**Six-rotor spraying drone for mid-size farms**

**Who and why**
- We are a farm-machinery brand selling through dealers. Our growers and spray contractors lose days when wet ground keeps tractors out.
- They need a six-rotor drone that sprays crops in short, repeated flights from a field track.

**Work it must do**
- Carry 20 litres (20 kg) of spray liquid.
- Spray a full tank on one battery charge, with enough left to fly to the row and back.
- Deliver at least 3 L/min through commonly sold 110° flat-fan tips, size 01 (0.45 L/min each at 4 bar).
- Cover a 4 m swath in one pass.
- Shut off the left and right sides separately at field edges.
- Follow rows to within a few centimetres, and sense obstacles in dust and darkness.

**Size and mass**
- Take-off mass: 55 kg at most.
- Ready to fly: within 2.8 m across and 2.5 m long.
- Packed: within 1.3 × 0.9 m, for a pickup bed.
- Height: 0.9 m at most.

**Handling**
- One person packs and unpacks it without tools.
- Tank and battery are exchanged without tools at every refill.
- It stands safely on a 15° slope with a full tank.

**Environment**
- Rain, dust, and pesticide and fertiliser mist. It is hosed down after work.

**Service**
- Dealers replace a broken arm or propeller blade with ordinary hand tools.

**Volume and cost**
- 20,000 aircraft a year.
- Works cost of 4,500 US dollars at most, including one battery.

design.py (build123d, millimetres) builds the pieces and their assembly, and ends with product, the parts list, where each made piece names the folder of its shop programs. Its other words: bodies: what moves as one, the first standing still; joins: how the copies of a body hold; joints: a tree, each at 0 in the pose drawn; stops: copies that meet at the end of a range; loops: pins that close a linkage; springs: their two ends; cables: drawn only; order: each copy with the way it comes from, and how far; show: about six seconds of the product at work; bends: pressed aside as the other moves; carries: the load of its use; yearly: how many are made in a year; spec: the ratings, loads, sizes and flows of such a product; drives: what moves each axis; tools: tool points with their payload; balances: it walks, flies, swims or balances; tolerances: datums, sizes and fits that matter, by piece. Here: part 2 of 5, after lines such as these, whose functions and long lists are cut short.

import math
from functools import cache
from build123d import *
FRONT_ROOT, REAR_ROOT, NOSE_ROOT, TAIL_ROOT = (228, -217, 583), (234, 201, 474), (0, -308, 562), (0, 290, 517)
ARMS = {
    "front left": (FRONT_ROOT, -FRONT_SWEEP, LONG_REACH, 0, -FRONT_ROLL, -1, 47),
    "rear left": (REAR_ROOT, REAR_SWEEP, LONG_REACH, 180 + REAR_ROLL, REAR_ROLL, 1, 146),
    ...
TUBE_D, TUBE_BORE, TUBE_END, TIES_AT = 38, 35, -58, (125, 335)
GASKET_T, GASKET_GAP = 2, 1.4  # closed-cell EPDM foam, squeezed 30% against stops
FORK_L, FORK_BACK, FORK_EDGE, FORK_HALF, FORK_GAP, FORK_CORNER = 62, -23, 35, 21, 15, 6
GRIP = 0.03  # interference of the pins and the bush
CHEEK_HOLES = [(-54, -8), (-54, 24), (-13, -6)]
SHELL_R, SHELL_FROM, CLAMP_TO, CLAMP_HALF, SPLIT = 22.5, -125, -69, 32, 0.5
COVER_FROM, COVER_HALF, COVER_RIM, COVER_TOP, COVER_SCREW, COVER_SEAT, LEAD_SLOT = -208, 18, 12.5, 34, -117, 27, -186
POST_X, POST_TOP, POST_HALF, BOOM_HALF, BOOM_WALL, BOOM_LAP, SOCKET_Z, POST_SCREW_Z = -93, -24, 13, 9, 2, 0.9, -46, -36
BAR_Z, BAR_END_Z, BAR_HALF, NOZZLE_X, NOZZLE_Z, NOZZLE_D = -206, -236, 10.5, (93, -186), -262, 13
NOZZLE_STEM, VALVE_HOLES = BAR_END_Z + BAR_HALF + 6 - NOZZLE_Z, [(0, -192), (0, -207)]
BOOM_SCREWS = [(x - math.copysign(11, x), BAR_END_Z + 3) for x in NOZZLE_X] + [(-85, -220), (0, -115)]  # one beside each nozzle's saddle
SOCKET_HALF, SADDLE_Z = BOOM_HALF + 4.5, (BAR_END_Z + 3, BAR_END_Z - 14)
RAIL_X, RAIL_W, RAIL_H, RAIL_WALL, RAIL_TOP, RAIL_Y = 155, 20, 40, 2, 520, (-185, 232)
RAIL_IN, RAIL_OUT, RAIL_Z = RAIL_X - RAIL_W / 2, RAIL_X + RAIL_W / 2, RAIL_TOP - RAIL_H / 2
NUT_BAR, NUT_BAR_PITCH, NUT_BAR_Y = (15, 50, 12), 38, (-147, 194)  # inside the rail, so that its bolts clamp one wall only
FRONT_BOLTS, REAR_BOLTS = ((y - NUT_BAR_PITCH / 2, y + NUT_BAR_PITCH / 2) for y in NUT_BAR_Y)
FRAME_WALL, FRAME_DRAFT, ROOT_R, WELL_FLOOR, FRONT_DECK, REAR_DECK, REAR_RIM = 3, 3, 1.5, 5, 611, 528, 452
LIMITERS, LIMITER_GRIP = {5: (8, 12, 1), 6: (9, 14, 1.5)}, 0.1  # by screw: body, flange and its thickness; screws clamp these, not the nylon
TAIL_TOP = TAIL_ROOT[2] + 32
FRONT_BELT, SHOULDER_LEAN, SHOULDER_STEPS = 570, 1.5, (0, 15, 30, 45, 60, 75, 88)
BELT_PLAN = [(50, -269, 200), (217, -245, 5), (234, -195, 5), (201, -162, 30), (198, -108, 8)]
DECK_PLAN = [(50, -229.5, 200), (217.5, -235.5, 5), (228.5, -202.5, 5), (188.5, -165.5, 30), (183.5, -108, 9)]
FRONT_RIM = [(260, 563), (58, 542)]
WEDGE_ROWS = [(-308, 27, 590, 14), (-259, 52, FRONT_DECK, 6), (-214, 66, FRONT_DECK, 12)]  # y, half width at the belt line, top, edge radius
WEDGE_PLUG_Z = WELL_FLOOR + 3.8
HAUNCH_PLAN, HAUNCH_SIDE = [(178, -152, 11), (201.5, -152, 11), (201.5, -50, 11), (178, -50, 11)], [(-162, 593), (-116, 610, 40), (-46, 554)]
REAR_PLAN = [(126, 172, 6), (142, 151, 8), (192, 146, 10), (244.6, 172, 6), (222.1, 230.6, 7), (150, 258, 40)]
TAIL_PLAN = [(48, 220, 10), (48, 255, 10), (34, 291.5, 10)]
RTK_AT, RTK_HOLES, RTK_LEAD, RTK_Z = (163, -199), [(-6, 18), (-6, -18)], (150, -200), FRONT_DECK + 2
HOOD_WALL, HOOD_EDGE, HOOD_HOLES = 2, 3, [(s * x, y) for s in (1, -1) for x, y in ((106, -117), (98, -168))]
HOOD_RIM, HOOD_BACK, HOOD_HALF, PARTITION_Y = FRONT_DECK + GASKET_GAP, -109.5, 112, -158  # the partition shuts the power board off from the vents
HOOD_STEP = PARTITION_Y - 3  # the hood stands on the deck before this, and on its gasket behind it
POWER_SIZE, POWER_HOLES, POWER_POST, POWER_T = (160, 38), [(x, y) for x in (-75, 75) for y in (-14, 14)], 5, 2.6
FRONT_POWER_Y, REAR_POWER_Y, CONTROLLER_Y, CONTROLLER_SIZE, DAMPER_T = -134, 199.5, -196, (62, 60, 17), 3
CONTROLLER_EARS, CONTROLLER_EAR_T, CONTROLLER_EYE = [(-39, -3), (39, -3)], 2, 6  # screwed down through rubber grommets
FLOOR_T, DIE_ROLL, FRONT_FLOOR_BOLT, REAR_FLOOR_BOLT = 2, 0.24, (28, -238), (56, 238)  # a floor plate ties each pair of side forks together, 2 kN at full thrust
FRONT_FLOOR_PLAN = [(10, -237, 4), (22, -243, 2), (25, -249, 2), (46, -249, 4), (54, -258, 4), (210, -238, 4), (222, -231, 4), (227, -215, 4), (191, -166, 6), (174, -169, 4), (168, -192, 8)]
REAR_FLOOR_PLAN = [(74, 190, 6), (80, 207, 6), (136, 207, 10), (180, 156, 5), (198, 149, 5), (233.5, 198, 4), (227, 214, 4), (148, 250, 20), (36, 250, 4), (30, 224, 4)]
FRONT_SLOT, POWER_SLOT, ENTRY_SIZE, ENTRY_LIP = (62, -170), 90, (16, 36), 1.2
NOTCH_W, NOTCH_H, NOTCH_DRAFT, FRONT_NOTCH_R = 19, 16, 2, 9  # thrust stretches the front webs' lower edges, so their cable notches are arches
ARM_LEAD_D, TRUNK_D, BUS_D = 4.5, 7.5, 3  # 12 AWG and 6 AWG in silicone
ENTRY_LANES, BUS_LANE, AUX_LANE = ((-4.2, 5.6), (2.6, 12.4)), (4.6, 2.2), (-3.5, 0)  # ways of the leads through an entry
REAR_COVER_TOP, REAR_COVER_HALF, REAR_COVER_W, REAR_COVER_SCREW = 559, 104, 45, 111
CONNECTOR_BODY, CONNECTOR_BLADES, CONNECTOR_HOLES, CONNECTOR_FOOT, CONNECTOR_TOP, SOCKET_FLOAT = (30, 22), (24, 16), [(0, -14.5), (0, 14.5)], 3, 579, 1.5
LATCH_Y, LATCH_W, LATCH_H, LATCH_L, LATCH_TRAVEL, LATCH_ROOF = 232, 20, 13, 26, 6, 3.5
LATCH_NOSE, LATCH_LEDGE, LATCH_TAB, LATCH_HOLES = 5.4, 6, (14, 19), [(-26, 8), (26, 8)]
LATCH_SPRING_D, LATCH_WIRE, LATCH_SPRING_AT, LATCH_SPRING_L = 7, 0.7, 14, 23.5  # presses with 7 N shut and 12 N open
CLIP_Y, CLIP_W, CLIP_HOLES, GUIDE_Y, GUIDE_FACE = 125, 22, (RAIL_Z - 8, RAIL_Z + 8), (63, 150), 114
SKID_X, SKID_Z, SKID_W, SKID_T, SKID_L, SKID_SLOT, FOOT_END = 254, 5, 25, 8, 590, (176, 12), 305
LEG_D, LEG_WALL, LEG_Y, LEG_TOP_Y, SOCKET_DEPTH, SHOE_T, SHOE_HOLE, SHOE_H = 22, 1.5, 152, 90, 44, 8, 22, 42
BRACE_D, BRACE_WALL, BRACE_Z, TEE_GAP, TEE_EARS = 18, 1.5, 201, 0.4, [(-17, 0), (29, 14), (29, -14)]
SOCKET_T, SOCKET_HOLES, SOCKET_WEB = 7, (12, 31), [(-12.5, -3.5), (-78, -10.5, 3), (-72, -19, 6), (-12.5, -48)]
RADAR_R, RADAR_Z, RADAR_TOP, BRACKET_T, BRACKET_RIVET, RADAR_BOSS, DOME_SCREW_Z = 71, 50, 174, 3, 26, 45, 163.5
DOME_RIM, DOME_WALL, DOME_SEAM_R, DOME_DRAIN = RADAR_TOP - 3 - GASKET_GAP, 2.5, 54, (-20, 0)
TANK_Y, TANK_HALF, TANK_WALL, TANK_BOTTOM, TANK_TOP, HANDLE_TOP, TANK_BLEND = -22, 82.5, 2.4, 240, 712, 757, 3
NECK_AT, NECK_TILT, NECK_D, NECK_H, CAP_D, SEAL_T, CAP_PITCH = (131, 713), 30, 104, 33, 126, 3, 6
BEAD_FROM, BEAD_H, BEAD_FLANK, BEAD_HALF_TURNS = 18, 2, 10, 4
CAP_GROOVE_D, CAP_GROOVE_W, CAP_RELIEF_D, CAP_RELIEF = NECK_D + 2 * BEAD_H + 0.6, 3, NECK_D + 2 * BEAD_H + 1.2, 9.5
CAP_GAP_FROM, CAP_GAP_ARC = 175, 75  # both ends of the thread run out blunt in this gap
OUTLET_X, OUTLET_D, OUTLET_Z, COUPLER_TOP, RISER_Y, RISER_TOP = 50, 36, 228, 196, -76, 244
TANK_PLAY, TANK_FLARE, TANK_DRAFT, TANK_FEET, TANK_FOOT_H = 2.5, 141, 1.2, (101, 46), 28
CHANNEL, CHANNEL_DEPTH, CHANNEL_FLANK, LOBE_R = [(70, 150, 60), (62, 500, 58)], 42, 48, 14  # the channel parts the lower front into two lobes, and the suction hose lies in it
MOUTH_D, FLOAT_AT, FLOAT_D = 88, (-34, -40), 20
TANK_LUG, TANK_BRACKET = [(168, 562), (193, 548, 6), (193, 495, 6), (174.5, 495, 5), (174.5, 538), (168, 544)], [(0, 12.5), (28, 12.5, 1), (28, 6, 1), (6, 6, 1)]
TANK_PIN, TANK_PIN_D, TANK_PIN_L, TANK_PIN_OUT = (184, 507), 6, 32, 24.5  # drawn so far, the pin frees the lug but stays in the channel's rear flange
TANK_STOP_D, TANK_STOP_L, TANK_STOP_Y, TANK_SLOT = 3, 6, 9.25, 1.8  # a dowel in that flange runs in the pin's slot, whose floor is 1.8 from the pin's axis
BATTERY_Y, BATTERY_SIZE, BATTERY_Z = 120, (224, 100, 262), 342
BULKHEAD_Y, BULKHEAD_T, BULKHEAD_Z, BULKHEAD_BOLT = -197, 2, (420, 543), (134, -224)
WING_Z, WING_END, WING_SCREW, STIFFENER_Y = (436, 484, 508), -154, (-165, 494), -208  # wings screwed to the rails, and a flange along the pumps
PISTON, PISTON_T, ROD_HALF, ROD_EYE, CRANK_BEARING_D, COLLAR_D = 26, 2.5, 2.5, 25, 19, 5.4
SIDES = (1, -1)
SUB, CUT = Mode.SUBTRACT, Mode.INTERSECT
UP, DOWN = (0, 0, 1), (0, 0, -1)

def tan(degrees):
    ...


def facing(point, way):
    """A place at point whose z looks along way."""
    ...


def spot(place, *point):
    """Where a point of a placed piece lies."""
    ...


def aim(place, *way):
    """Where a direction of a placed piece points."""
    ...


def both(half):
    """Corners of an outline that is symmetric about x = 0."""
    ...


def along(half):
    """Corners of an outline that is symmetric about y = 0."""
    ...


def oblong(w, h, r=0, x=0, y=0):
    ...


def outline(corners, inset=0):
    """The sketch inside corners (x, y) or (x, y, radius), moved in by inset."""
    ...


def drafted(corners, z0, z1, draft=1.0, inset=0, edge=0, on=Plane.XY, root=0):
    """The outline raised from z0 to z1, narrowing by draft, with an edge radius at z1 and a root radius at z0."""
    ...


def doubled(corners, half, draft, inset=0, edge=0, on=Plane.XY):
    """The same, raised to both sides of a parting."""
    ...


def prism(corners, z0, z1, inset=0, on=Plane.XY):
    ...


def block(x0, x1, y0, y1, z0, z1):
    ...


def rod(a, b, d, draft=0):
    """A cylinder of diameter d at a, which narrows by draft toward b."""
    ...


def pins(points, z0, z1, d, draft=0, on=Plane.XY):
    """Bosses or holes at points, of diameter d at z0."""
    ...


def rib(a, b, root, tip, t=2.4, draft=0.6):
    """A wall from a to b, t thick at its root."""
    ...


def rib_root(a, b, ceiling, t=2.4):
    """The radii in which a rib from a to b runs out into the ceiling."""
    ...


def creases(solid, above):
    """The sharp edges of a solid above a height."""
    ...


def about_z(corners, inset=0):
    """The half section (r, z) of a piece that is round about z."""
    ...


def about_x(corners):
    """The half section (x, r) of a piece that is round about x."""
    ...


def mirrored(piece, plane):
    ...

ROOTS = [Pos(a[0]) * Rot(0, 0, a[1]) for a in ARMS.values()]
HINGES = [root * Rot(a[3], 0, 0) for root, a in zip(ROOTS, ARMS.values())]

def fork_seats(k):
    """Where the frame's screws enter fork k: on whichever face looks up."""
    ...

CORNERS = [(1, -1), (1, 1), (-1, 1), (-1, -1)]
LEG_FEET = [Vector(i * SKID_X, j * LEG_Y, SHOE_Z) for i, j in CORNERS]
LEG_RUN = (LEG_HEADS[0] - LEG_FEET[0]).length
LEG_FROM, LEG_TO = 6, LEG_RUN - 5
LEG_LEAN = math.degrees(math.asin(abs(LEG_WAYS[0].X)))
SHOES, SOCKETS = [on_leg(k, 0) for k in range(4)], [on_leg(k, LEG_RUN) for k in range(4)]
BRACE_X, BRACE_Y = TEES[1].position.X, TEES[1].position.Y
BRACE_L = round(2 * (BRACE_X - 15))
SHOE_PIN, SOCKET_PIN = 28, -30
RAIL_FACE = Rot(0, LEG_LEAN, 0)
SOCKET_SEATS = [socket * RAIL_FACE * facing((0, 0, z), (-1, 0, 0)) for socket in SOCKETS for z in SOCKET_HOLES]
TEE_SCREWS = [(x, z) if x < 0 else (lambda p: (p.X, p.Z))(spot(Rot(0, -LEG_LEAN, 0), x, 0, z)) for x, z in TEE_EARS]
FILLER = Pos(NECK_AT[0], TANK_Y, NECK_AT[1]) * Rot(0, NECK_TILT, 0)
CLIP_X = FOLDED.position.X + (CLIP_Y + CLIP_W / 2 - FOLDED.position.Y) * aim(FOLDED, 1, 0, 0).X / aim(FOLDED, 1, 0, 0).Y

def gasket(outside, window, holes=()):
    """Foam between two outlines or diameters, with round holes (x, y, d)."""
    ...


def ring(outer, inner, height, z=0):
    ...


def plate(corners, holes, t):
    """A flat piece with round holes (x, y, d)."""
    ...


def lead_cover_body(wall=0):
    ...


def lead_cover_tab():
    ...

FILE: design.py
@cache
def make_lead_cover():
    with BuildPart() as part:
        add([lead_cover_body(), lead_cover_tab().cut(block(SHELL_FROM - 1, 0, -20, 20, 0, COVER_SEAT))])
        add([lead_cover_body(1.8), rod((COVER_FROM - 1, 0, 0), (SHELL_FROM, 0, 0), TUBE_D + 0.1), *pins([(COVER_SCREW, 0)], 20, 35, 4.5)], mode=SUB)
    return part.part


# Boom
def boom_outline():
    out, back, h = *NOZZLE_X, BAR_HALF
    return [(-POST_HALF, POST_TOP, 6), (POST_HALF, POST_TOP, 6), (POST_HALF - 1, BAR_Z + h - 2, 8), (out + 10, BAR_END_Z + h - 1, 6), (out + 10, NOZZLE_Z, 6), (out - 10, NOZZLE_Z, 6), (out - 10, BAR_END_Z - h + 2, 3),
            (0, BAR_Z - h - 1, 20), (back + 10, BAR_END_Z - h, 3), (back + 10, NOZZLE_Z, 6), (back - 10, NOZZLE_Z, 6), (back - 10, BAR_END_Z + h - 1, 6), (1 - POST_HALF, BAR_Z + h - 1, 8)]


@cache
def boom_body(wall=0):
    return drafted(boom_outline(), -bool(wall), BOOM_HALF - wall, 3, wall - 0.05 * bool(wall), edge=5 - wall, on=Plane.XZ)


def boom_half(tongue):
    """With the tongue of the lap and the screws' heads, or with the step and the pilot holes that take them."""
    with BuildPart() as part:
        add(boom_body())
        add(drafted(oblong(2 * POST_HALF + 0.8, 5, y=SOCKET_Z + 3), 0, BOOM_HALF + 0.35, 1, on=Plane.XZ) & prism(oblong(2 * POST_HALF + 1, 2 * BOOM_HALF + 0.8, 4), -60, 0))  # fills the socket's mouth
        add(drafted(oblong(2 * POST_HALF + 3, 18, 1, y=SOCKET_Z - 9.2), 0, BOOM_HALF + 1.5, 3, on=Plane.XZ) & prism(oblong(2 * POST_HALF + 3.2, 2 * BOOM_HALF + 3.2, 6), -70, 0))  # collar
        if tongue:
            add(drafted(boom_outline(), 0, -BOOM_LAP, 3, BOOM_WALL / 2, on=Plane.XZ))
        else:
            add(drafted(boom_outline(), 0, BOOM_LAP + 0.1, 3, BOOM_WALL / 2 - 0.1, on=Plane.XZ), mode=SUB)
        add(boom_body(BOOM_WALL), mode=SUB)
        add([boom_body(0.75 * BOOM_WALL) & block(x - 12, x + 12, -BOOM_HALF, 0 if tongue else -BOOM_LAP - 0.1, z - 1, z + 1) for x in NOZZLE_X for z in SADDLE_Z])  # saddles that hold the nozzles' stems
        post = [(0, POST_SCREW_Z)]
        add(pins(VALVE_HOLES + post + BOOM_SCREWS, BOOM_HALF - 1, 0, 7.6, 1, Plane.XZ))
        add([hole for points, d in ((VALVE_HOLES, 3.6), (post, 4.3), (BOOM_SCREWS, 3.4 if tongue else 2.55)) for hole in pins(points, BOOM_HALF + 1, -1, d, 0.6, Plane.XZ)], mode=SUB)
        add(pins([(x, 0) for x in NOZZLE_X], NOZZLE_Z - 1, BAR_Z, NOZZLE_D), mode=SUB)
    return part.part


@cache
def make_boom_half_right():
    return boom_half(True)


@cache
def make_boom_half_left():
    return mirrored(boom_half(False), Plane.XZ)


# Frame members
def fork_room(k):
    """The room that a frame member leaves for fork k and its swinging knuckle, open below."""
    if k >= 4:
        section = both([(FORK_HALF + 2.6, -110), (FORK_HALF + 0.3, -FORK_BACK, FORK_CORNER - 0.5)])
        return ROOTS[k] * (prism(section, -80, 19, on=Plane.YZ) & drafted(oblong(FORK_L + 22, 60, x=10 - FORK_L / 2), 1 - FORK_BACK, -111, -1))
    side, roll = math.copysign(1, aim(ROOTS[k].inverse() * HINGES[k], 0, 1, 0).Y), (ARMS[list(ARMS)[k]][3] + 90) % 180 - 90
    plan = [(x, side * y) for x, y in ((-FORK_L - 0.5, FORK_BACK - 0.3), (20, FORK_BACK - 0.3), (20, 48), (-48, 48), (-52, FORK_EDGE + 0.5), (-FORK_L - 0.5, FORK_EDGE + 0.5))]
    return (ROOTS[k] * drafted(plan, FORK_HALF + 3, -70, -0.7 if roll else -FRAME_DRAFT, inset=-0.8 * bool(roll))) & (ROOTS[k] * Rot(roll, 0, 0) * block(-90, 50, -80, 80, -100, FORK_HALF))


def screw_wells(seats, top, screw=5):
    """Counterbores from above, each with a floor for its limiter's flange."""
    floors = [spot(seat, 0, 0, WELL_FLOOR) for seat in seats]
    return [rod(floor - Vector(UP), (floor.X, floor.Y, top), LIMITERS[screw][1] + 0.9, -0.8) & (seat * block(-40, 40, -40, 40, WELL_FLOOR, 150)) for seat, floor in zip(seats, floors)]


def limiter_hole(screw=5):
    return LIMITERS[screw][0] - LIMITER_GRIP


def screw_ways(seats, d):
    return [rod(seat.position + Vector(0, 0, WELL_FLOOR + 1), seat.position - Vector(0, 0, 2), d) for seat in seats]


def well_bosses(seats, top, spare=0, screw=5):
    return [rod(seat.position - Vector(0, 0, spare), (seat.position.X, seat.position.Y, top), LIMITERS[screw][1] + 5.7, -0.8) for seat in seats]


def seats_at(points, z):
    return [Pos(s * x, y, z) for s in SIDES for x, y in points]


def paired(ribs):
    return [((s * a, b), (s * c, d)) for s in SIDES for a, b, c, d in ribs]


def cable_notches(points, rim, r=0):
    """Ways for the leads in the lower edges of webs, with corners of radius r."""
    section = both([(NOTCH_W / 2 + (NOTCH_H + 1) * tan(NOTCH_DRAFT), -1), (NOTCH_W / 2, NOTCH_H, r)])
    return [Pos(s * x, y, rim) * prism(section, -4, 4, on=Plane.YZ) for s in SIDES for x, y in points]


def floor_face(k):
    """The plane of the underside of side fork k, with its origin under the centre."""
    up = aim(HINGES[k], *UP) * math.copysign(1, aim(HINGES[k], *UP).Z)
    return Plane((0, 0, (HINGES[k].position.dot(up) - FORK_HALF) / up.Z), x_dir=Vector(0, up.Z, -up.Y).cross(up), z_dir=up)


def board_posts(y):
    return [(a, y + b) for a, b in POWER_HOLES]


def power_slots(y, deck):
    return [drafted(oblong(*ENTRY_SIZE, 4, s * POWER_SLOT, y), deck - 5, deck + 1, 1) for s in SIDES]


FRONT_FORKS, REAR_FORKS = (0, 3, 4), (1, 2, 5)
FRONT_RAIL_SEATS, REAR_RAIL_SEATS = (seats_at([(RAIL_X, y) for y in ys], RAIL_TOP) for ys in (FRONT_BOLTS, REAR_BOLTS))
BULKHEAD_SEATS = seats_at([BULKHEAD_BOLT], BULKHEAD_Z[1])
FLOORS, FRONT_FLOOR = [floor_face(k) for k in range(4)], FRONT_ROOT[2] - FORK_HALF
FLOOR_SEATS = [FLOORS[k].location * Pos(s * x, y) for forks, (x, y) in (((0, 3), FRONT_FLOOR_BOLT), ((1, 2), REAR_FLOOR_BOLT)) for k, s in zip(forks, SIDES)]
RTK_PLACES = [Pos(RTK_AT[0], RTK_AT[1], RTK_Z), Pos(-RTK_AT[0], RTK_AT[1], RTK_Z) * Rot(0, 0, 180)]
RTK_SCREWS = [tuple(spot(place, *p, 0))[:2] for place in RTK_PLACES for p in RTK_HOLES]
REAR_COVER_HOLES = [(s * REAR_COVER_SCREW, REAR_POWER_Y) for s in SIDES]
REAR_POSTS, LATCH_SCREWS = board_posts(REAR_POWER_Y) + [(x, REAR_POWER_Y + y) for x, y in CONNECTOR_HOLES], [(x, LATCH_Y + y) for x, y in LATCH_HOLES]
TILTED_SEATS = fork_seats(1) + fork_seats(2) + FLOOR_SEATS[2:]


WEDGE_SEATS, DECK_SEATS = fork_seats(4)[2:], [seat for k in FRONT_FORKS for seat in fork_seats(k)]


def waterline(degrees, wall):
    """The front member's plan, so far round its shoulders."""
    share, rise = 1 - math.cos(math.radians(degrees)), math.sin(math.radians(degrees)) / math.sin(math.radians(SHOULDER_STEPS[-1]))
    corners = [tuple(b + (d - b) * (0.75 * share + 0.25 * rise) for b, d in zip(*pair)) for pair in zip(BELT_PLAN, DECK_PLAN)]
    return Pos(0, 0, FRONT_BELT + (FRONT_DECK - wall - FRONT_BELT) * rise) * outline(both(corners), wall + SHOULDER_LEAN * rise)


def nose_wedge(wall):
    """Runs out from under the hood's grille to the nose arm's sleeve."""
    low, slope, sections = RAIL_TOP - bool(wall), tan(FRAME_DRAFT), []
    for k, (y, half, top, r) in enumerate(WEDGE_ROWS):
        corners = both([(half + (FRONT_BELT - low + 9) * slope - 1.1 * wall, low - 9), (half - (top - FRONT_BELT) * slope - 1.1 * wall, top - wall, max(r - wall, ROOT_R))])
        sections += [Pos(0, y + wall * (k == 0), FRONT_RIM[1][1]) * Rot(90 - FRAME_DRAFT * (k == 0), 0, 0) * Pos(0, -FRONT_RIM[1][1]) * outline(corners).outer_wire()]
    return Solid.make_loft(sections, ruled=True) & block(-99, 99, -330, -200, low, 630)


def haunch(wall):
    """Falls from the left shoulder to the rail, beside the tank."""
    low = RAIL_TOP - bool(wall)
    solid = (drafted(HAUNCH_PLAN, low, FRONT_DECK, 1, wall) & prism([(HAUNCH_SIDE[0][0], 500), *HAUNCH_SIDE, (HAUNCH_SIDE[-1][0], 500)], 150, 250, wall, Plane.YZ)).solid()
    crown = [face for face in solid.faces() if face.normal_at().Z > 0.5]
    rim = [edge for face in crown for edge in face.edges() if sum(edge in other.edges() for other in crown) == 1]
    return solid.fillet(7.5 - wall, rim)


@cache
def front_frame_body(wall=0):
    with BuildPart() as part:
        loft([waterline(degrees, wall) for degrees in SHOULDER_STEPS])
        add(drafted(both(BELT_PLAN), FRONT_BELT, RAIL_TOP - bool(wall), -FRAME_DRAFT, wall))
        add([nose_wedge(wall), haunch(wall), haunch(wall).mirror(Plane.YZ)])
    return part.part


def front_frame_wells():
    """What the upper half of the mould forms in the front member."""
    seats = DECK_SEATS + BULKHEAD_SEATS + FLOOR_SEATS[:2]
    pilots = pins(HOOD_HOLES + RTK_SCREWS, RTK_Z + 1, FRONT_DECK - 8.2, 2.45, 0.5) + pins(FRONT_POSTS, FRONT_DECK + POWER_POST + 1, FRONT_DECK - 4.5, 2.4, 0.5)
    return screw_wells(seats, RTK_Z + 1) + screw_ways(seats, limiter_hole()) + screw_wells(FRONT_RAIL_SEATS, RTK_Z + 1, 6) + screw_ways(FRONT_RAIL_SEATS, limiter_hole(6)) + pilots


@cache
def make_wedge_plug():
    """Stands over a screw's head, and shuts its well flush with the wedge's slope."""
    with BuildPart() as part:
        add(pins([(0, 0)], 0, 12, LIMITERS[5][1] + 1.3))
        add(Pos(-WEDGE_SEATS[0].position) * Pos(0, 0, -WEDGE_PLUG_Z) * nose_wedge(0), mode=CUT)
    return part.part


FRONT_POSTS = board_posts(FRONT_POWER_Y) + [(x, CONTROLLER_Y + y) for x, y in CONTROLLER_EARS]
FRONT_RIBS = [((-175, -159), (175, -159)), ((-156, -208), (156, -208)), ((0, -243), (0, -107))] + paired([(112, -265, 112, -107), (52, -208, 100, -264), (52, -159, 72, -107)])
FRONT_WEBS, FRONT_NOTCHES = paired([(26, -307, 26, -107), (134, -255, 134, -107), (RAIL_X, -250, RAIL_X, FRONT_BOLTS[0])]), [(26, -145), (134, -185), (RAIL_X, -192)]
BACK_WALL = [(s * 172, DECK_PLAN[-1][1] - SHOULDER_LEAN - FRAME_WALL / 2) for s in SIDES]
CONTROLLER_PEG = (14, CONTROLLER_Y - CONTROLLER_SIZE[1] / 2 - 3.8)


def peg_core():
    return rod((*CONTROLLER_PEG, FRONT_DECK - 4), (*CONTROLLER_PEG, FRONT_DECK + POWER_POST - 2.5), 3, 1)


@cache
def make_front_frame():
    with BuildPart() as part:
        add(front_frame_body())
        add(front_frame_body(FRAME_WALL), mode=SUB)
        under, ceiling, spines = FRONT_DECK - 1, FRONT_DECK - FRAME_WALL, paired([(RAIL_X, FRONT_BOLTS[0], RAIL_X, -107)])
        inside = [rib(a, b, under, 580) for a, b in FRONT_RIBS] + well_bosses(DECK_SEATS, under, 1) + well_bosses(FRONT_RAIL_SEATS, under, screw=6) + well_bosses(BULKHEAD_SEATS + FLOOR_SEATS[:2], under)
        inside += pins(HOOD_HOLES + RTK_SCREWS, under, FRONT_DECK - 10, 7, 1) + pins(FRONT_POSTS, under, FRONT_DECK - 6.5, 7, 1)
        inside += [rib(a, b, under, RAIL_TOP + 4, 3.4, 0.5) for a, b in spines] + [rib(a, b, under, FRONT_FLOOR + 0.5, 3, 0.5) for a, b in FRONT_WEBS]
        inside += [rib_root(a, b, ceiling, t) for ribs, t in ((FRONT_RIBS, 2.4), ([*FRONT_WEBS, BACK_WALL], 3), (spines, 3.4)) for a, b in ribs]
        add(inside[0].fuse(*inside[1:]) & front_frame_body(FRAME_WALL / 2))
        add(cable_notches(FRONT_NOTCHES, FRONT_FLOOR, FRONT_NOTCH_R), mode=SUB)
        add(pins([*FRONT_POSTS, CONTROLLER_PEG], under, FRONT_DECK + POWER_POST, 6.8, 1))
        add([Pos(at.position) * ring(48, 30, RTK_Z - under + 1, under - RTK_Z - 1) for at in RTK_PLACES])
        add(prism(both([(FRONT_RIM[0][0], 500), *FRONT_RIM]), 236, 320, on=Plane.XZ), mode=SUB)
        add([fork_room(k) for k in FRONT_FORKS], mode=SUB)
        add([drafted(oblong(30, 16, 6, s * FRONT_SLOT[0], FRONT_SLOT[1]), FRONT_DECK - 5, FRONT_DECK + 1, 1) for s in SIDES], mode=SUB)  # cable ways
        add(power_slots(FRONT_POWER_Y, FRONT_DECK) + pins([(s * RTK_LEAD[0], RTK_LEAD[1]) for s in SIDES], FRONT_DECK - 5, RTK_Z + 1, 7, 1), mode=SUB)
        add([*front_frame_wells(), peg_core()], mode=SUB)
    return part.part


@cache
def rear_frame_body(wall=0):
    with BuildPart() as part:
        low = REAR_RIM - bool(wall)
        add(drafted(both(REAR_PLAN), low, REAR_DECK + 9, FRAME_DRAFT, wall - 0.05 * bool(wall)))
        add(prism(both([(260, 430), (260, 499), (202, 504, 20), (172, REAR_DECK, 14)]), -300, -100, wall, Plane.XZ), mode=CUT)
        if wall == FRAME_WALL:
            fillet(creases(part.part.solid(), low + 1), ROOT_R)
        add(drafted(both(TAIL_PLAN), low, TAIL_TOP - wall, FRAME_DRAFT, wall - 0.05 * bool(wall), edge=FRAME_WALL + ROOT_R - wall))
    return part.part


def rear_frame_wells():
    """The holes that lean with the side forks are cored small, and drilled."""
    tail, top = fork_seats(5), TAIL_TOP + 6
    pilots = pins(REAR_COVER_HOLES, REAR_DECK + 1, REAR_DECK - 8.2, 2.4, 0.5) + pins(REAR_POSTS, REAR_DECK + POWER_POST + 1, REAR_DECK - 4.5, 2.4, 0.5) + pins(LATCH_SCREWS, TAIL_TOP + 1, TAIL_TOP - 13.5, 3.5, 0.5)
    return (screw_wells(TILTED_SEATS + tail, top) + screw_ways(TILTED_SEATS, 6.5) + screw_ways(tail, limiter_hole())
            + screw_wells(REAR_RAIL_SEATS, top, 6) + screw_ways(REAR_RAIL_SEATS, limiter_hole(6)) + pilots)


REAR_RIBS, TAIL_RIBS = paired([(24, 223.5, 138, 223.5), (138, 175, 138, 255), (96, 223.5, 96, 255)]), paired([(25, 223.5, 25, 290)])
REAR_WEBS, REAR_NOTCHES, REAR_WEB_RIM = paired([(REAR_FLOOR_BOLT[0], 175, REAR_FLOOR_BOLT[0], 255), (168, 205, 168, 252), (168, 205, 222, 225)]), [(REAR_FLOOR_BOLT[0], 204)], REAR_RIM + 9

@cache
def rear_frame_moulding():
    with BuildPart() as part:
        add(rear_frame_body())
        add(rear_frame_body(FRAME_WALL), mode=SUB)
        under, forks = REAR_DECK - 1, [seat for k in REAR_FORKS for seat in fork_seats(k)]
        inside = [rib(a, b, under, 494) for a, b in REAR_RIBS] + [rib(a, b, TAIL_TOP - 1, 500) for a, b in TAIL_RIBS] + well_bosses(forks, 555, 1) + well_bosses(REAR_RAIL_SEATS, under, screw=6)
        inside += pins(REAR_COVER_HOLES, under, REAR_DECK - 10, 7, 1) + pins(REAR_POSTS, under, REAR_DECK - 6.5, 7, 1) + pins(LATCH_SCREWS, TAIL_TOP - 1, TAIL_TOP - 15.5, 9.4, 1)
        inside += [rib(a, b, under, REAR_WEB_RIM, 3, 0.5) for a, b in REAR_WEBS] + well_bosses(FLOOR_SEATS[2:], under, 1)
        inside += [rib_root(a, b, top - FRAME_WALL, t) for ribs, top, t in ((paired([(REAR_FLOOR_BOLT[0], 223.5, 138, 223.5)]) + REAR_RIBS[1:3] + REAR_RIBS[4:], REAR_DECK, 2.4), (REAR_WEBS, REAR_DECK, 3), (TAIL_RIBS, TAIL_TOP, 2.4)) for a, b in ribs]
        add(inside[0].fuse(*inside[1:]) & rear_frame_body(FRAME_WALL / 2))
        add(cable_notches(REAR_NOTCHES, REAR_WEB_RIM) + [seat * block(-10, 10, -10, 10, -3, 0) for seat in FLOOR_SEATS[2:]], mode=SUB)
        add(pins(REAR_POSTS, under, REAR_DECK + POWER_POST, 6.8, 1))
        add(prism([(262, 440), (262, 492), (300, 500), (300, 440)], -60, 60, on=Plane.YZ), mode=SUB)
        add([fork_room(k) for k in REAR_FORKS], mode=SUB)
        add([drafted(oblong(RAIL_W + 0.6, 40, x=s * RAIL_X, y=142), RAIL_TOP, 440, -0.7) for s in SIDES], mode=SUB)
        add(power_slots(REAR_POWER_Y, REAR_DECK), mode=SUB)
        add(rear_frame_wells(), mode=SUB)
    return part.part


@cache
def make_rear_frame():
    with BuildPart() as part:
        add(rear_frame_moulding())
        add([seat * rod((0, 0, -1), (0, 0, WELL_FLOOR + 0.5), limiter_hole()) for seat in TILTED_SEATS], mode=SUB)
    return part.part


def floor_holes(k, bolt):
    """Holes (x, y, d) of the left half of a floor plate: for fork k, and for the clinch nut."""
    return [(*tuple(FLOORS[k].to_local_coords(spot(HINGES[k], *p, 0)))[:2], 5.5) for p in CHEEK_HOLES] + [(*bolt, 6.4)]


FRONT_FLOOR_HOLES, REAR_FLOOR_HOLES = both(floor_holes(0, FRONT_FLOOR_BOLT) + [(*BULKHEAD_BOLT, 21)]), both(floor_holes(1, REAR_FLOOR_BOLT))


def floor_plate(plan, holes):
    """The blank lies with its rolled edge down, where a hand meets it, and its burr toward the frame."""
    with BuildPart() as part:
        add(plate(both(plan), holes, FLOOR_T))
        fillet(part.faces().sort_by(Axis.Z)[0].outer_wire().edges(), DIE_ROLL)
    return part.part


@cache
def make_front_floor():
    return floor_plate(FRONT_FLOOR_PLAN, FRONT_FLOOR_HOLES)


@cache
def make_rear_floor():
    """Creased along its middle to lie on both rolled forks."""
    with BuildPart() as part:
        add(FLOORS[1] * Pos(0, 0, -FLOOR_T) * floor_plate(REAR_FLOOR_PLAN, REAR_FLOOR_HOLES))
        split(bisect_by=Plane.YZ)
        mirror(about=Plane.YZ)
    return part.part


NUT_BAR_HOLES = [(0, s * NUT_BAR_PITCH / 2) for s in SIDES]


@cache
def make_nut_bar():
    return plate(oblong(*NUT_BAR[:2]), [(*p, 6) for p in NUT_BAR_HOLES] + [(0, 0, 4)], NUT_BAR[2])


RAIL_UPRIGHT_HOLES = [(y, 6.6) for y in FRONT_BOLTS + REAR_BOLTS] + [(y, 4.3) for y in NUT_BAR_Y]
RAIL_ACCESS_D, WING_HOLE = 10.5, (WING_SCREW[0], WING_SCREW[1] - RAIL_Z, 5.5)  # screws pass through one wall and bear on the other
RAIL_CROSS_HOLES = [(seat.position.Y, seat.position.Z - RAIL_Z, 5.5) for seat in SOCKET_SEATS[:4]] + [(CLIP_Y, z - RAIL_Z, 4.5) for z in CLIP_HOLES] + [(TANK_Y, z - RAIL_Z, 5.5) for z in CLIP_HOLES]
RAIL_WALL_HOLES = [(s * way, y, z, size) for way, holes in ((1, RAIL_CROSS_HOLES), (-1, [WING_HOLE])) for y, z, d in holes for s, size in ((1, d), (-1, RAIL_ACCESS_D))]  # wall, y, z, d


@cache
def make_rail_left():
    with BuildPart() as part:
        with BuildSketch(Plane.XZ.offset(-RAIL_Y[1])):
            RectangleRounded(RAIL_W, RAIL_H, RAIL_WALL + 0.5)
            RectangleRounded(RAIL_W - 2 * RAIL_WALL, RAIL_H - 2 * RAIL_WALL, 0.5, mode=SUB)
        extrude(amount=RAIL_Y[1] - RAIL_Y[0])
        add([rod((0, y, 0), (0, y, 30), d) for y, d in RAIL_UPRIGHT_HOLES] + [rod((0, y, z), (s * RAIL_W, y, z), d) for s, y, z, d in RAIL_WALL_HOLES], mode=SUB)
    return part.part


@cache
def make_rail_right():
    return mirrored(make_rail_left(), Plane.YZ)


@cache
def hood_body(wall=0):
    with BuildPart() as part:
        z, low = FRONT_DECK, FRONT_DECK - bool(wall)
        ridge = drafted(both([(38, -259, 8), (80, -168, 30), (80, HOOD_BACK, 8)]), low, z + 50, 4, wall - 0.07 * bool(wall))
        ridge &= prism([(-262, z - 9), (-251, z + 22, 6), (-172, z + 40, 60), (-100, z + 38), (-100, z - 9)], -99, 99, wall, Plane.YZ)
        ridge &= prism(both([(99, z - 9), (99, z + 14), (50, z + 46)]), 90, 290, wall, Plane.XZ)
        wings = drafted(both([(90, -200, 8), (HOOD_HALF, -165, 20), (HOOD_HALF, HOOD_BACK, 8)]), low, z + 50, 4, wall - 0.07 * bool(wall))
        wings &= prism([(-215, z - 9), (-215, z + 10), (-158, z + 33, 40), (-100, z + 33), (-100, z - 9)], -130, 130, wall, Plane.YZ)
        wings &= prism(both([(125, z - 9), (125, z + 10), (80, z + 38)]), 90, 290, wall, Plane.XZ)
        add([solid.fillet(HOOD_EDGE - wall, creases(solid, low + 5)) for solid in (ridge.solid(), wings.solid())])
    return part.part


def hood_wells():
    return pins(HOOD_HOLES, HOOD_RIM + 2, FRONT_DECK + 45, 6.2, -1) + pins(HOOD_HOLES, HOOD_RIM + 3, FRONT_DECK - 1, 3.4, 1)


@cache
def make_hood():
    with BuildPart() as part:
        z = FRONT_DECK
        add(hood_body())
        add(hood_body(HOOD_WALL), mode=SUB)
        partition = rib((-HOOD_HALF, PARTITION_Y), (HOOD_HALF, PARTITION_Y), z + 45, z, 2.6, 0.5)
        add([inside & hood_body(HOOD_WALL / 2) for inside in (partition, *pins(HOOD_HOLES, z, z + 45, 9.6, -1))])
        add([block(-150, 150, -300, 0, z - 1, z), block(-150, 150, HOOD_STEP, 0, z - 1, HOOD_RIM)], mode=SUB)
        add(pins(HOOD_HOLES[::2], z, HOOD_RIM, COLLAR_D))  # stops that set the squeeze of the gasket
        add([drafted(oblong(7.5, 22, x=x, y=-260), z - 1, z + 17, 1.5) for x in range(-22, 23, 11)], mode=SUB)
        add([drafted(oblong(18, 12, x=s * 75, y=-199), z - 1, z + 9, 1.5) for s in SIDES], mode=SUB)
        add(hood_wells(), mode=SUB)
    return part.part


HOOD_GASKET = (both([(HOOD_HALF, PARTITION_Y - 2.5, 2), (HOOD_HALF, HOOD_BACK, 8)]), both([(100, PARTITION_Y + 2.5, 2), (100, HOOD_BACK - 3.5, 2)]), [(*p, COLLAR_D + 0.2) for p in HOOD_HOLES[::2]])


@cache
def make_hood_gasket():
    return gasket(*HOOD_GASKET)


REAR_COVER_RIM, REAR_COVER_EARS = REAR_DECK + GASKET_GAP, oblong(2 * REAR_COVER_SCREW + 12, 14, 5, y=REAR_POWER_Y)


@cache
def rear_cover_body(wall=0):
    return drafted(oblong(2 * REAR_COVER_HALF, REAR_COVER_W, 6, y=REAR_POWER_Y), REAR_COVER_RIM - bool(wall), REAR_COVER_TOP - wall, 1.5, wall - 0.03 * bool(wall), edge=4 - wall)


@cache
def make_rear_cover():
    with BuildPart() as part:
        top, (w, d) = REAR_COVER_TOP, CONNECTOR_BLADES
        add([rear_cover_body(), drafted(REAR_COVER_EARS, REAR_COVER_RIM, REAR_COVER_RIM + 2, 2), *pins(REAR_COVER_HOLES, REAR_DECK, REAR_COVER_RIM, COLLAR_D)])
        add(rear_cover_body(HOOD_WALL), mode=SUB)
        add(pins(REAR_COVER_HOLES, REAR_DECK - 1, REAR_DECK + 4, 3.4) + [drafted(oblong(w + 0.8, d + 0.8, 2, y=REAR_POWER_Y), top - 3, top + 1, 1)], mode=SUB)
    return part.part


REAR_GASKET_SIDE = [(REAR_COVER_HALF, -REAR_COVER_W / 2, 6), (REAR_COVER_HALF, -7, 1), (REAR_COVER_SCREW + 6, -7, 5)]
REAR_GASKET = (both(along(REAR_GASKET_SIDE)), oblong(2 * REAR_COVER_HALF - 8, REAR_COVER_W - 6, 3), [(s * REAR_COVER_SCREW, 0, COLLAR_D + 0.2) for s in SIDES])
CONNECTOR_GASKET = (oblong(*CONNECTOR_BODY, 3), oblong(*CONNECTOR_BLADES, 2))


@cache
def make_rear_gasket():
    return gasket(*REAR_GASKET)


@cache
def make_connector_gasket():
    return gasket(*CONNECTOR_GASKET)


def entry(inner):
    """A plug for a slot in the deck; its holes grip the leads. inner: the size of the inner terminals' pair."""
    (w, d), grip = ENTRY_SIZE, 0.3
    with BuildPart() as part:
        add([prism(oblong(w + 2 * ENTRY_LIP, d + 2 * ENTRY_LIP, 5), 0, ENTRY_LIP), prism(oblong(w + 0.3, d + 0.3, 4), -FRAME_WALL - 1, 0)])
        for (x, y), size in (*zip(ENTRY_LANES, (ARM_LEAD_D, inner)), (BUS_LANE, BUS_D), (AUX_LANE, ARM_LEAD_D)):
            with Locations(*{(x, s * y) for s in SIDES}):
                Hole((size - grip) / 2)
    return part.part


@cache
def make_cable_entry():
    return entry(ARM_LEAD_D)


@cache
def make_trunk_entry():
    return entry(TRUNK_D)


# Battery latch: y the way it opens, z up from the tail's tower
LATCH_BOLT = [(0, 0), (LATCH_L, 0), (LATCH_L, LATCH_H), (LATCH_TAB[1], LATCH_H), (LATCH_TAB[1], LATCH_H + 11), (LATCH_TAB[1] - 2, LATCH_H + 13), (LATCH_TAB[0], LATCH_H + 13), (LATCH_TAB[0], LATCH_H),
              (0, LATCH_H), (-LATCH_NOSE, LATCH_LEDGE + 1.4), (-LATCH_NOSE, LATCH_LEDGE + 0.2), (0, LATCH_LEDGE + 0.2)]
LATCH_BACK = LATCH_SPRING_AT + LATCH_SPRING_L


@cache
def make_latch_bolt():
    """The pack's ledge pushes the ramp aside on its way down, and is then caught under the nose."""
    with BuildPart() as part:
        extrude(Plane.YZ * outline(LATCH_BOLT), amount=LATCH_W / 2, both=True)
        add(rod((0, LATCH_SPRING_AT, LATCH_H / 2), (0, LATCH_L, LATCH_H / 2), LATCH_SPRING_D + 0.5), mode=SUB)
    return part.part


def latch_tunnel():
    """The bolt's way, and the seat of its spring."""
    way = drafted(oblong(LATCH_W + 0.8, LATCH_BACK + 1, y=LATCH_BACK / 2 - 2), -1, LATCH_H + 0.3, 0.6, edge=0.8)
    return way.fuse(drafted(oblong(LATCH_SPRING_D + 0.6, 6, y=LATCH_BACK - 2.9), -1, (LATCH_H + LATCH_SPRING_D) / 2 + 0.3, 0.6))


def latch_slot():
    """Its ends stop the bolt's tab."""
    slot = oblong(LATCH_W + 0.5, LATCH_TAB[1] - LATCH_TAB[0] + LATCH_TRAVEL, y=(sum(LATCH_TAB) + LATCH_TRAVEL) / 2)
    return drafted(slot, LATCH_H - 0.6, LATCH_H + LATCH_ROOF + 1, -0.6)


def latch_body():
    length = LATCH_BACK + 3
    return drafted(oblong(LATCH_W + 7.6, length, 3, y=length / 2), 0, LATCH_H + 0.3 + LATCH_ROOF, 3, edge=1.5)


@cache
def make_latch_housing():
    with BuildPart() as part:
        add([latch_body(), drafted(oblong(2 * LATCH_HOLES[1][0] + 12, 15, 5, y=LATCH_HOLES[1][1]), 0, 4, 3)])
        add([latch_tunnel(), latch_slot(), *pins(LATCH_HOLES, 5, -1, 4.7, 1)], mode=SUB)
    return part.part


@cache
def make_latch_spring():
    return ring(LATCH_SPRING_D, LATCH_SPRING_D - 2 * LATCH_WIRE, LATCH_SPRING_L)


CLIP_SEAT, CLIP_FOOT, CLIP_R = CLIP_X - RAIL_OUT, RAIL_TOP - RAIL_H + 2 - FRONT_ROOT[2], TUBE_D / 2 + 0.2
CLIP_FACE, BUMPER_AT = Plane.XZ.offset(-CLIP_W / 2), (CLIP_SEAT + 12, 0, -CLIP_R - 2)


def clip_outline():
    """x from the rail's face, z from the folded arm's axis."""
    c, foot, r, ledge = CLIP_SEAT, CLIP_FOOT, CLIP_R, BUMPER_AT[2]
    return [(0, foot, 1), (4.5, foot, 1), (4.5, foot + 38, 3), (c + 4, -44, 6), (c + 19, ledge - 4, 3), (c + 18, ledge, 1), (c + 6, ledge, 0.5), (c + 4, -r, 1), (c - r, -r, r - 0.1), (c - r, r, r - 0.1),
            (c + 9, r, 2), (c + 16, r + 5, 1), (c + 13, r + 12, 2), (0, r + 9, 26)]


def clip_pocket():
    c, r = CLIP_SEAT, CLIP_R + 2.6
    corners = [(2.6, CLIP_FOOT + 40, 1), (c + 2.4, -41.6, 3), (c + 14.5, -24, 1), (c + 4, -24), (c - r, -r, r - 0.3), (c - r, r, r - 0.3), (c + 8.5, r, 1), (c + 12.5, r + 3, 1), (c + 11, r + 6.5, 1), (2.6, r + 4, 23.5)]
    return drafted(corners, -1, CLIP_W - 3, 0.6, on=CLIP_FACE)


@cache
def clip_moulding():
    with BuildPart() as part:
        add(drafted(clip_outline(), 0, CLIP_W, 0.6, on=CLIP_FACE))
        add(clip_pocket(), mode=SUB)
    return part.part


@cache
def make_clip_left():
    with BuildPart() as part:
        add(clip_moulding())
        add([rod((-1, 0, z - FRONT_ROOT[2]), (6, 0, z - FRONT_ROOT[2]), 4.5) for z in CLIP_HOLES], mode=SUB)
    return part.part


@cache
def make_clip_right():
    return mirrored(make_clip_left(), Plane.YZ)


GUIDE_DEPTH, GUIDE_SCREWS = RAIL_IN - GUIDE_FACE, [(0, z - RAIL_Z) for z in CLIP_HOLES]


@cache
def guide_body(wall=0):
    """x along the rail from the clip's screws, z away from the rail."""
    with BuildPart() as part:
        a, b, slot = GUIDE_Y[0] - CLIP_Y, GUIDE_Y[1] - CLIP_Y, BATTERY_Y - CLIP_Y
        add(drafted(oblong(b - a, RAIL_H - 2, 5, x=(a + b) / 2), -bool(wall), GUIDE_DEPTH - wall, 1.5, wall - 0.03 * bool(wall), edge=3.5 - wall))
        add(prism([(slot - 10.4, GUIDE_DEPTH - 8.5, 1), (slot + 10.4, GUIDE_DEPTH - 8.5, 1), (slot + 11.2, GUIDE_DEPTH + 6), (slot - 11.2, GUIDE_DEPTH + 6)], -40, 40, -wall, Plane.XZ), mode=SUB)
    return part.part


@cache
def make_battery_guide():
    with BuildPart() as part:
        add(guide_body())
        add(guide_body(2.4), mode=SUB)
        add(pins(GUIDE_SCREWS, GUIDE_DEPTH - 10, RAIL_WALL - RAIL_W, 9.4, 0.7))
        add(pins(GUIDE_SCREWS, RAIL_WALL - RAIL_W, GUIDE_DEPTH - 12, 3.4, 0.5), mode=SUB)
    return part.part


# Landing gear
def tube(d, wall, length, holes, walls=2):
    """A tube along z with cross holes (z, d) along x, through one wall or both."""
    with BuildPart() as part:
        add(ring(d, d - 2 * wall, length))
        add([rod((-d, 0, z), (d * (walls - 1), 0, z), size) for z, size in holes], mode=SUB)
    return part.part


LEG_L = round(LEG_TO - LEG_FROM - 0.5)
LEG_HOLES = [(SHOE_PIN - LEG_FROM, 4), (LEG_RUN + SOCKET_PIN - LEG_FROM, 4)]
BRACE_HOLES = [(BRACE_L / 2 + s * BRACKET_RIVET, 4.1) for s in SIDES]


@cache
def make_leg():
    return tube(LEG_D, LEG_WALL, LEG_L, LEG_HOLES)


@cache
def make_brace():
    return tube(BRACE_D, BRACE_WALL, BRACE_L, BRACE_HOLES, 1)


def socket_tongue():
    return doubled([(-12.5, -6, 2), (12.5, -6, 2), (11, 43, 9), (-11, 43, 9)], 30, 3, on=Plane.YZ)


def socket_bore(extra=0):
    return rod((0, 0, LEG_TO - LEG_RUN), (0, 0, -SOCKET_DEPTH - 6 - extra), LEG_D + 0.15, -0.9)


@cache
def socket_casting(webbed):
    with BuildPart() as part:
        end = -SOCKET_DEPTH - 5
        revolve(about_z([(0, end - 0.5), (14.5, end), (14.5, -1, 3), (0, 0)]))
        add(socket_tongue() & (RAIL_FACE * block(0, SOCKET_T, -30, 30, -2.5, 60)))
        add([RAIL_FACE * rod((SOCKET_T - 1, 0, z), (SOCKET_T + 1.5, 0, z), 11, 14) for z in SOCKET_HOLES])
        if webbed:
            add(doubled(SOCKET_WEB, 2, 3, on=Plane.YZ))
        add(socket_bore(), mode=SUB)
    return part.part


def leg_socket(webbed):
    with BuildPart() as part:
        add(socket_casting(webbed))
        add([rod((-20, 0, SOCKET_PIN), (20, 0, SOCKET_PIN), 4), *(RAIL_FACE * rod((-1, 0, z), (12, 0, z), 5) for z in SOCKET_HOLES)], mode=SUB)
    return part.part


@cache
def make_rear_socket():
    return leg_socket(False)


@cache
def make_front_socket_left():
    return leg_socket(True)


@cache
def make_front_socket_right():
    return mirrored(make_front_socket_left(), Plane.XZ)


SKID_TOP = SHOES[0].inverse() * Pos(LEG_FEET[0])


@cache
def shoe_casting():
    with BuildPart() as part:
        run = aim(SKID_TOP, 0, 1, 0)
        sole = drafted(oblong(2 * SHOE_HOLE + 18, SKID_W + 1, 7), -9, 16, 1.5, on=Plane((0, 0, 0), x_dir=(run.X, run.Y, 0), z_dir=UP))
        add([sole & (SKID_TOP * block(-50, 50, -50, 50, -20, SHOE_T)), rod((0, 0, -6), (0, 0, SHOE_H), 30.4, 1.2)])
        add([SKID_TOP * block(-50, 50, -50, 50, -30, 0), rod((0, 0, LEG_FROM), (0, 0, SHOE_H + 1), LEG_D + 0.15, -0.9)], mode=SUB)
    return part.part


@cache
def make_shoe_a():
    with BuildPart() as part:
        add(shoe_casting())
        add([rod((-20, 0, SHOE_PIN), (20, 0, SHOE_PIN), 4), *pins([(0, s * SHOE_HOLE) for s in SIDES], -1, SHOE_T + 1, 5, on=SKID_TOP)], mode=SUB)
    return part.part


@cache
def make_shoe_b():
    return mirrored(make_shoe_a(), Plane.XZ)


def tee_bores(grow=0):
    return [rod((0, 0, -30), (0, 0, 30), LEG_D + grow), Rot(0, -LEG_LEAN, 0) * rod((14 - grow, 0, 0), (60, 0, 0), BRACE_D + grow)]


def tee_half(side, hole):
    with BuildPart() as part:
        revolve(about_z([(0, -18.5), (14, -18), (14, 18), (0, 18.5)]))
        add(Rot(0, -LEG_LEAN, 0) * Solid.revolve(about_x([(0, 0), (0, 12), (42, 12), (42.4, 0)]), 360, Axis.X))
        add(pins(TEE_SCREWS, 0, 8 * side, 9, 1, Plane.XZ))
        add(block(-50, 60, *sorted((-side * TEE_GAP, -side * 30)), -40, 40), mode=CUT)
        add(tee_bores() + pins(TEE_SCREWS, -side, 9 * side, hole, 0.6, Plane.XZ), mode=SUB)
    return part.part


@cache
def make_tee_cap():
    return tee_half(1, 4)


@cache
def make_tee_body():
    return tee_half(-1, 2.9)


SKID_HOLES = [(0, j * LEG_Y + s * SHOE_HOLE) for j in SIDES for s in SIDES]


@cache
def make_skid():
    with BuildPart() as part:
        with BuildSketch(Plane.XZ.offset(-SKID_L / 2)), Locations((0, SKID_T / 2)):
            RectangleRounded(SKID_W, SKID_T, 1)
        extrude(amount=SKID_L)
        with BuildSketch():
            SlotOverall(*SKID_SLOT, rotation=90)
        extrude(amount=SKID_T, mode=SUB)
        with Locations(Plane((0, 0, 0), x_dir=(1, 0, 0), z_dir=DOWN)), Locations(*SKID_HOLES):
            CounterSinkHole(2.75, 5.6, SKID_T + 1, 90)
    return part.part


def foot_pocket():
    return prism(oblong(SKID_W - 0.4, SKID_T - 0.3, 1, y=SKID_Z + SKID_T / 2), -1, 50 - FOOT_END + SKID_L / 2)


@cache
def make_foot():
    """z runs out along the skid, from the foot's mouth."""
    with BuildPart() as part:
        add(drafted([(-21, 0, 4), (21, 0, 4), (21, 14, 5), (14, 25, 5), (-14, 25, 5), (-21, 14, 5)], 0, 50, 0.6, edge=3))
        add(foot_pocket(), mode=SUB)
    return part.part


# Radar
BRACKET_Z = BRACE_Z - BRACE_D / 2 - BRACKET_T
BRACKET_OUTLINE = both([(36, -BRACE_Y - 11, 6), (36, -BRACE_Y + 10, 8), (18, -92, 20), (18, 92, 20), (36, BRACE_Y - 10, 8), (36, BRACE_Y + 11, 6)])
BRACKET_HOLES = [(i * BRACKET_RIVET, j * BRACE_Y, 4.1) for i, j in CORNERS] + [(0, s * RADAR_BOSS, 5.5) for s in SIDES] + [(0, y, 20) for y in (-108, -75, 0, 75, 108)]
RADAR_MOTOR_HOLES, COUPLER_HOLES, RADAR_LEAD = [(0, 16), (0, -16)], [(OUTLET_X - 16, TANK_Y + 10), (OUTLET_X + 6, TANK_Y + 10)], (-50, -24)
SENSOR_HOLES, DRIP_EDGE, SPIGOT_END = [(FLOAT_AT[0] + s * 8, FLOAT_AT[1]) for s in SIDES], RADAR_TOP - 7, RADAR_TOP - 15
DOME_SCREWS = [Rot(0, 0, a) * facing((RADAR_R - 0.1, 0, DOME_SCREW_Z), (1, 0, 0)) for a in range(45, 360, 90)]


@cache
def make_radar_bracket():
    return plate(BRACKET_OUTLINE, BRACKET_HOLES, BRACKET_T)


@cache
def radar_base_casting():
    with BuildPart() as part:
        top, r = RADAR_TOP, RADAR_R
        revolve(about_z([(0, top), (r + 2.1, top, 2.5), (r + 2.3, DRIP_EDGE), (r + 0.5, DRIP_EDGE), (r + 0.3, top - 3), (r - 2.95, top - 3), (r - 3.25, SPIGOT_END), (r - 6.4, SPIGOT_END),
                         (r - 7, top - 3.4), (r - 7.8, top - 2.6), (0, top - 2.6)]))  # the rim laps over the dome
        add(pins([(0, s * RADAR_BOSS) for s in SIDES], top - 1, BRACKET_Z, 11, 2))
        add(pins([(0, s * RADAR_BOSS) for s in SIDES], BRACKET_Z, top, 3.9, 1.5) + pins([RADAR_LEAD], top, top - 4, 9, 3) + pins(RADAR_MOTOR_HOLES + COUPLER_HOLES + SENSOR_HOLES, top, top - 4, 3.7, 3), mode=SUB)
    return part.part


@cache
def make_radar_base():
    with BuildPart() as part:
        add(radar_base_casting())
        add(pins([(0, s * RADAR_BOSS) for s in SIDES], BRACKET_Z, BRACKET_Z - 11, 5) + [screw * rod((0, 0, 0), (0, 0, -9), 3) for screw in DOME_SCREWS], mode=SUB)
    return part.part


def dome_section(wall=0):
    return [(0, RADAR_Z + wall), (RADAR_R - 2 - wall, RADAR_Z + wall, 24 - wall), (RADAR_R - wall, DOME_RIM), (0, DOME_RIM)]


@cache
def dome_moulding():
    with BuildPart() as part:
        revolve(about_z(dome_section()))
        revolve(about_z(dome_section(DOME_WALL)), mode=SUB)
        revolve(about_z([(DOME_SEAM_R - 1, RADAR_Z), (DOME_SEAM_R - 0.4, RADAR_Z + 2.3), (DOME_SEAM_R + 0.4, RADAR_Z + 2.6), (DOME_SEAM_R + 1, RADAR_Z)]), mode=SUB)
        add(pins([DOME_DRAIN], RADAR_Z - 1, RADAR_Z + DOME_WALL + 1, 2), mode=SUB)  # weep hole
    return part.part


@cache
def make_radar_dome():
    with BuildPart() as part:
        add(dome_moulding())
        add([screw * rod((0, 0, 1), (0, 0, -4), 3.4) for screw in DOME_SCREWS], mode=SUB)
    return part.part


DOME_GASKET = (2 * RADAR_R + 0.4, 2 * RADAR_R - 5.8)


@cache
def make_dome_gasket():
    return gasket(*DOME_GASKET)


# Tank
def neck_thread():
    """A buttress bead, half a turn at a time."""
    r = NECK_D / 2
    section = about_z([(r - 1, -tan(BEAD_FLANK)), (r + BEAD_H, BEAD_H * tan(BEAD_FLANK)), (r + BEAD_H, 1.4), (r - 1, 3)])
    half_turn = Solid.sweep(section, Wire(Edge.make_helix(CAP_PITCH, CAP_PITCH / 2, r)), is_frenet=True)
    return [FILLER * Pos(0, 0, BEAD_FROM + k * CAP_PITCH / 2) * Rot(0, 0, 180 * k) * half_turn for k in range(BEAD_HALF_TURNS)]


@cache
def tank_body(wall=0):
    """The tank's outside, or with a wall the room in it."""
    mid = Plane.XZ.offset(-TANK_Y)
    front = mid * block(-200, 200, 0, 800, 0, 100)
    handle = [(-166, 672, 11), (-114, HANDLE_TOP, 22), (63, HANDLE_TOP, 20), (118, 672, 11), (80, 672, 11), (47, 733, 6), (-86, 733, 6), (-122, 672, 11)]
    features = ([drafted(oblong(2 * (RAIL_IN - TANK_PLAY), 196, 12, y=405), 0, 24 - wall, 3, wall, 7 - wall, mid)],
                [rod((OUTLET_X, TANK_Y, 260), (OUTLET_X, TANK_Y, OUTLET_Z - wall), OUTLET_D - 2 * wall) & front],
                [drafted(handle, 0, 23 - wall, 2, wall, 8 - wall, mid), (FILLER * rod((0, 0, -48), (0, 0, NECK_H - wall), NECK_D - 2 * wall)) & front])
    with BuildPart() as part:
        add(drafted(both([(TANK_FLARE, TANK_BOTTOM, 23), (TANK_FLARE, 274, 26), (135, 292, 26), (135, RAIL_TOP, 7), (177, RAIL_TOP, 26), (177, 692, 28), (126, TANK_TOP, 60)]), 0, TANK_HALF - wall, TANK_DRAFT, wall, 20 - wall, mid))
        for solids in features:
            before = part.part
            add(solids)
            fillet([edge for edge in new_edges(before, *solids, combined=part.part) if edge.center().Y < TANK_Y - 0.01], TANK_BLEND + wall)
        mirror(about=mid)
        before, channel = part.part, drafted(both(CHANNEL), TANK_HALF + 1 - wall, TANK_HALF - CHANNEL_DEPTH - wall, CHANNEL_FLANK, -wall * tan(45 - CHANNEL_FLANK / 2), 14 + wall, mid)
        add(channel, mode=SUB)
        fillet(new_edges(before, channel, combined=part.part), LOBE_R - wall)
        if not wall:
            add(neck_thread())
    return part.part


@cache
def make_tank():
    with BuildPart() as part:
        add(tank_body())
        mid = Plane.XZ.offset(-TANK_Y)
        add([doubled([(s * x, *rest) for x, *rest in TANK_LUG], TANK_WALL, TANK_DRAFT, on=mid) for s in SIDES])  # pinched flat in the parting
        add(tank_body(TANK_WALL), mode=SUB)
        add([prism(oblong(11, 8, 3, s * TANK_PIN[0], TANK_PIN[1] + 0.7), -5, 5, on=mid) for s in SIDES], mode=SUB)  # slots for the pins, as wide as the tank's play needs
        add([FILLER * rod((0, 0, NECK_H - 5), (0, 0, NECK_H + 1), MOUTH_D), *pins([FLOAT_AT], TANK_BOTTOM - 1, TANK_BOTTOM + 5, FLOAT_D)], mode=SUB)
    return part.part


def tank_foot_body(wall=0):
    return drafted(oblong(34, 30, 7), bool(wall), wall - TANK_FOOT_H, 8, wall - 0.14 * bool(wall), edge=3 - wall * 0.8)


@cache
def make_tank_foot():
    """The tank stands on four of these, with its outlet 3 mm clear of the ground."""
    with BuildPart() as part:
        add(tank_foot_body())
        add(tank_foot_body(TANK_WALL), mode=SUB)
    return part.part


@cache
def make_tank_bracket():
    """Sawn from an extruded channel. x runs out from the rail, z up from its middle."""
    with BuildPart() as part:
        add(prism(along(TANK_BRACKET), 2 - RAIL_H / 2, RAIL_H / 2 - 2))
        add(pins([(TANK_PIN[0] - RAIL_OUT, TANK_PIN[1] - RAIL_Z)], -14, 14, TANK_PIN_D + 0.2, on=Plane.XZ) + [rod((-1, 0, z - RAIL_Z), (8, 0, z - RAIL_Z), 5) for z in CLIP_HOLES], mode=SUB)
        x, z = TANK_PIN[0] - RAIL_OUT, TANK_PIN[1] - RAIL_Z
        add([rod((x + 1, s * TANK_STOP_Y, z), (x + 20, s * TANK_STOP_Y, z), TANK_STOP_D - GRIP) for s in SIDES], mode=SUB)  # in both flanges, so that it fits either rail
    return part.part


SEAL_SQUEEZE, CAP_RIM, CAP_WALL, CAP_BOSS = 0.3 * SEAL_T, 15, 2.6, 2
CAP_SEAT = NECK_H + SEAL_T - SEAL_SQUEEZE
CAP_LIP, CAP_CROWN, CAP_RELIEF_END = CAP_SEAT - 5, CAP_SEAT + CAP_BOSS, CAP_SEAT - 0.5

@cache
def cap_moulding():
    with BuildPart() as part:
        r, top, rim = NECK_D / 2, CAP_SEAT + CAP_WALL, CAP_D / 2
        revolve(about_z([(r + 0.5, CAP_RIM), (r + 4.2, CAP_RIM), (r + 4.4, CAP_SEAT), (rim - 2.4, CAP_SEAT), (rim - 2.2, CAP_LIP), (rim, CAP_LIP), (rim - 0.3, top, 2), (32, top), (29, top + CAP_BOSS, 2), (0, top + CAP_BOSS),
                         (0, CAP_CROWN), (28, CAP_CROWN), (31, CAP_SEAT), (r + 0.3, CAP_SEAT)]))
        revolve(about_z([(42, top - 1), (46, top - 1), (45.4, top + 1.2, 0.6), (42.6, top + 1.2, 0.6)]))  # raised ring
        with PolarLocations(r + 2, 4):
            add(drafted(oblong(14, 3.2, 1.2), top - 1, top + 8, 3))  # grips
        gap = about_z([(r, CAP_RIM), (CAP_GROOVE_D / 2 + 0.3, CAP_RIM), (CAP_GROOVE_D / 2 + 0.1, CAP_SEAT), (r, CAP_SEAT)])
        revolve(Rot(0, 0, CAP_GAP_FROM) * gap, revolution_arc=CAP_GAP_ARC, mode=SUB)
        add(pins([(0, 0)], top - 1, top + 5, 3) + pins([(s * 4.6, 0) for s in SIDES], top - 1, top + 5, 2.5), mode=SUB)  # seat and air holes of the vent valve
    return part.part
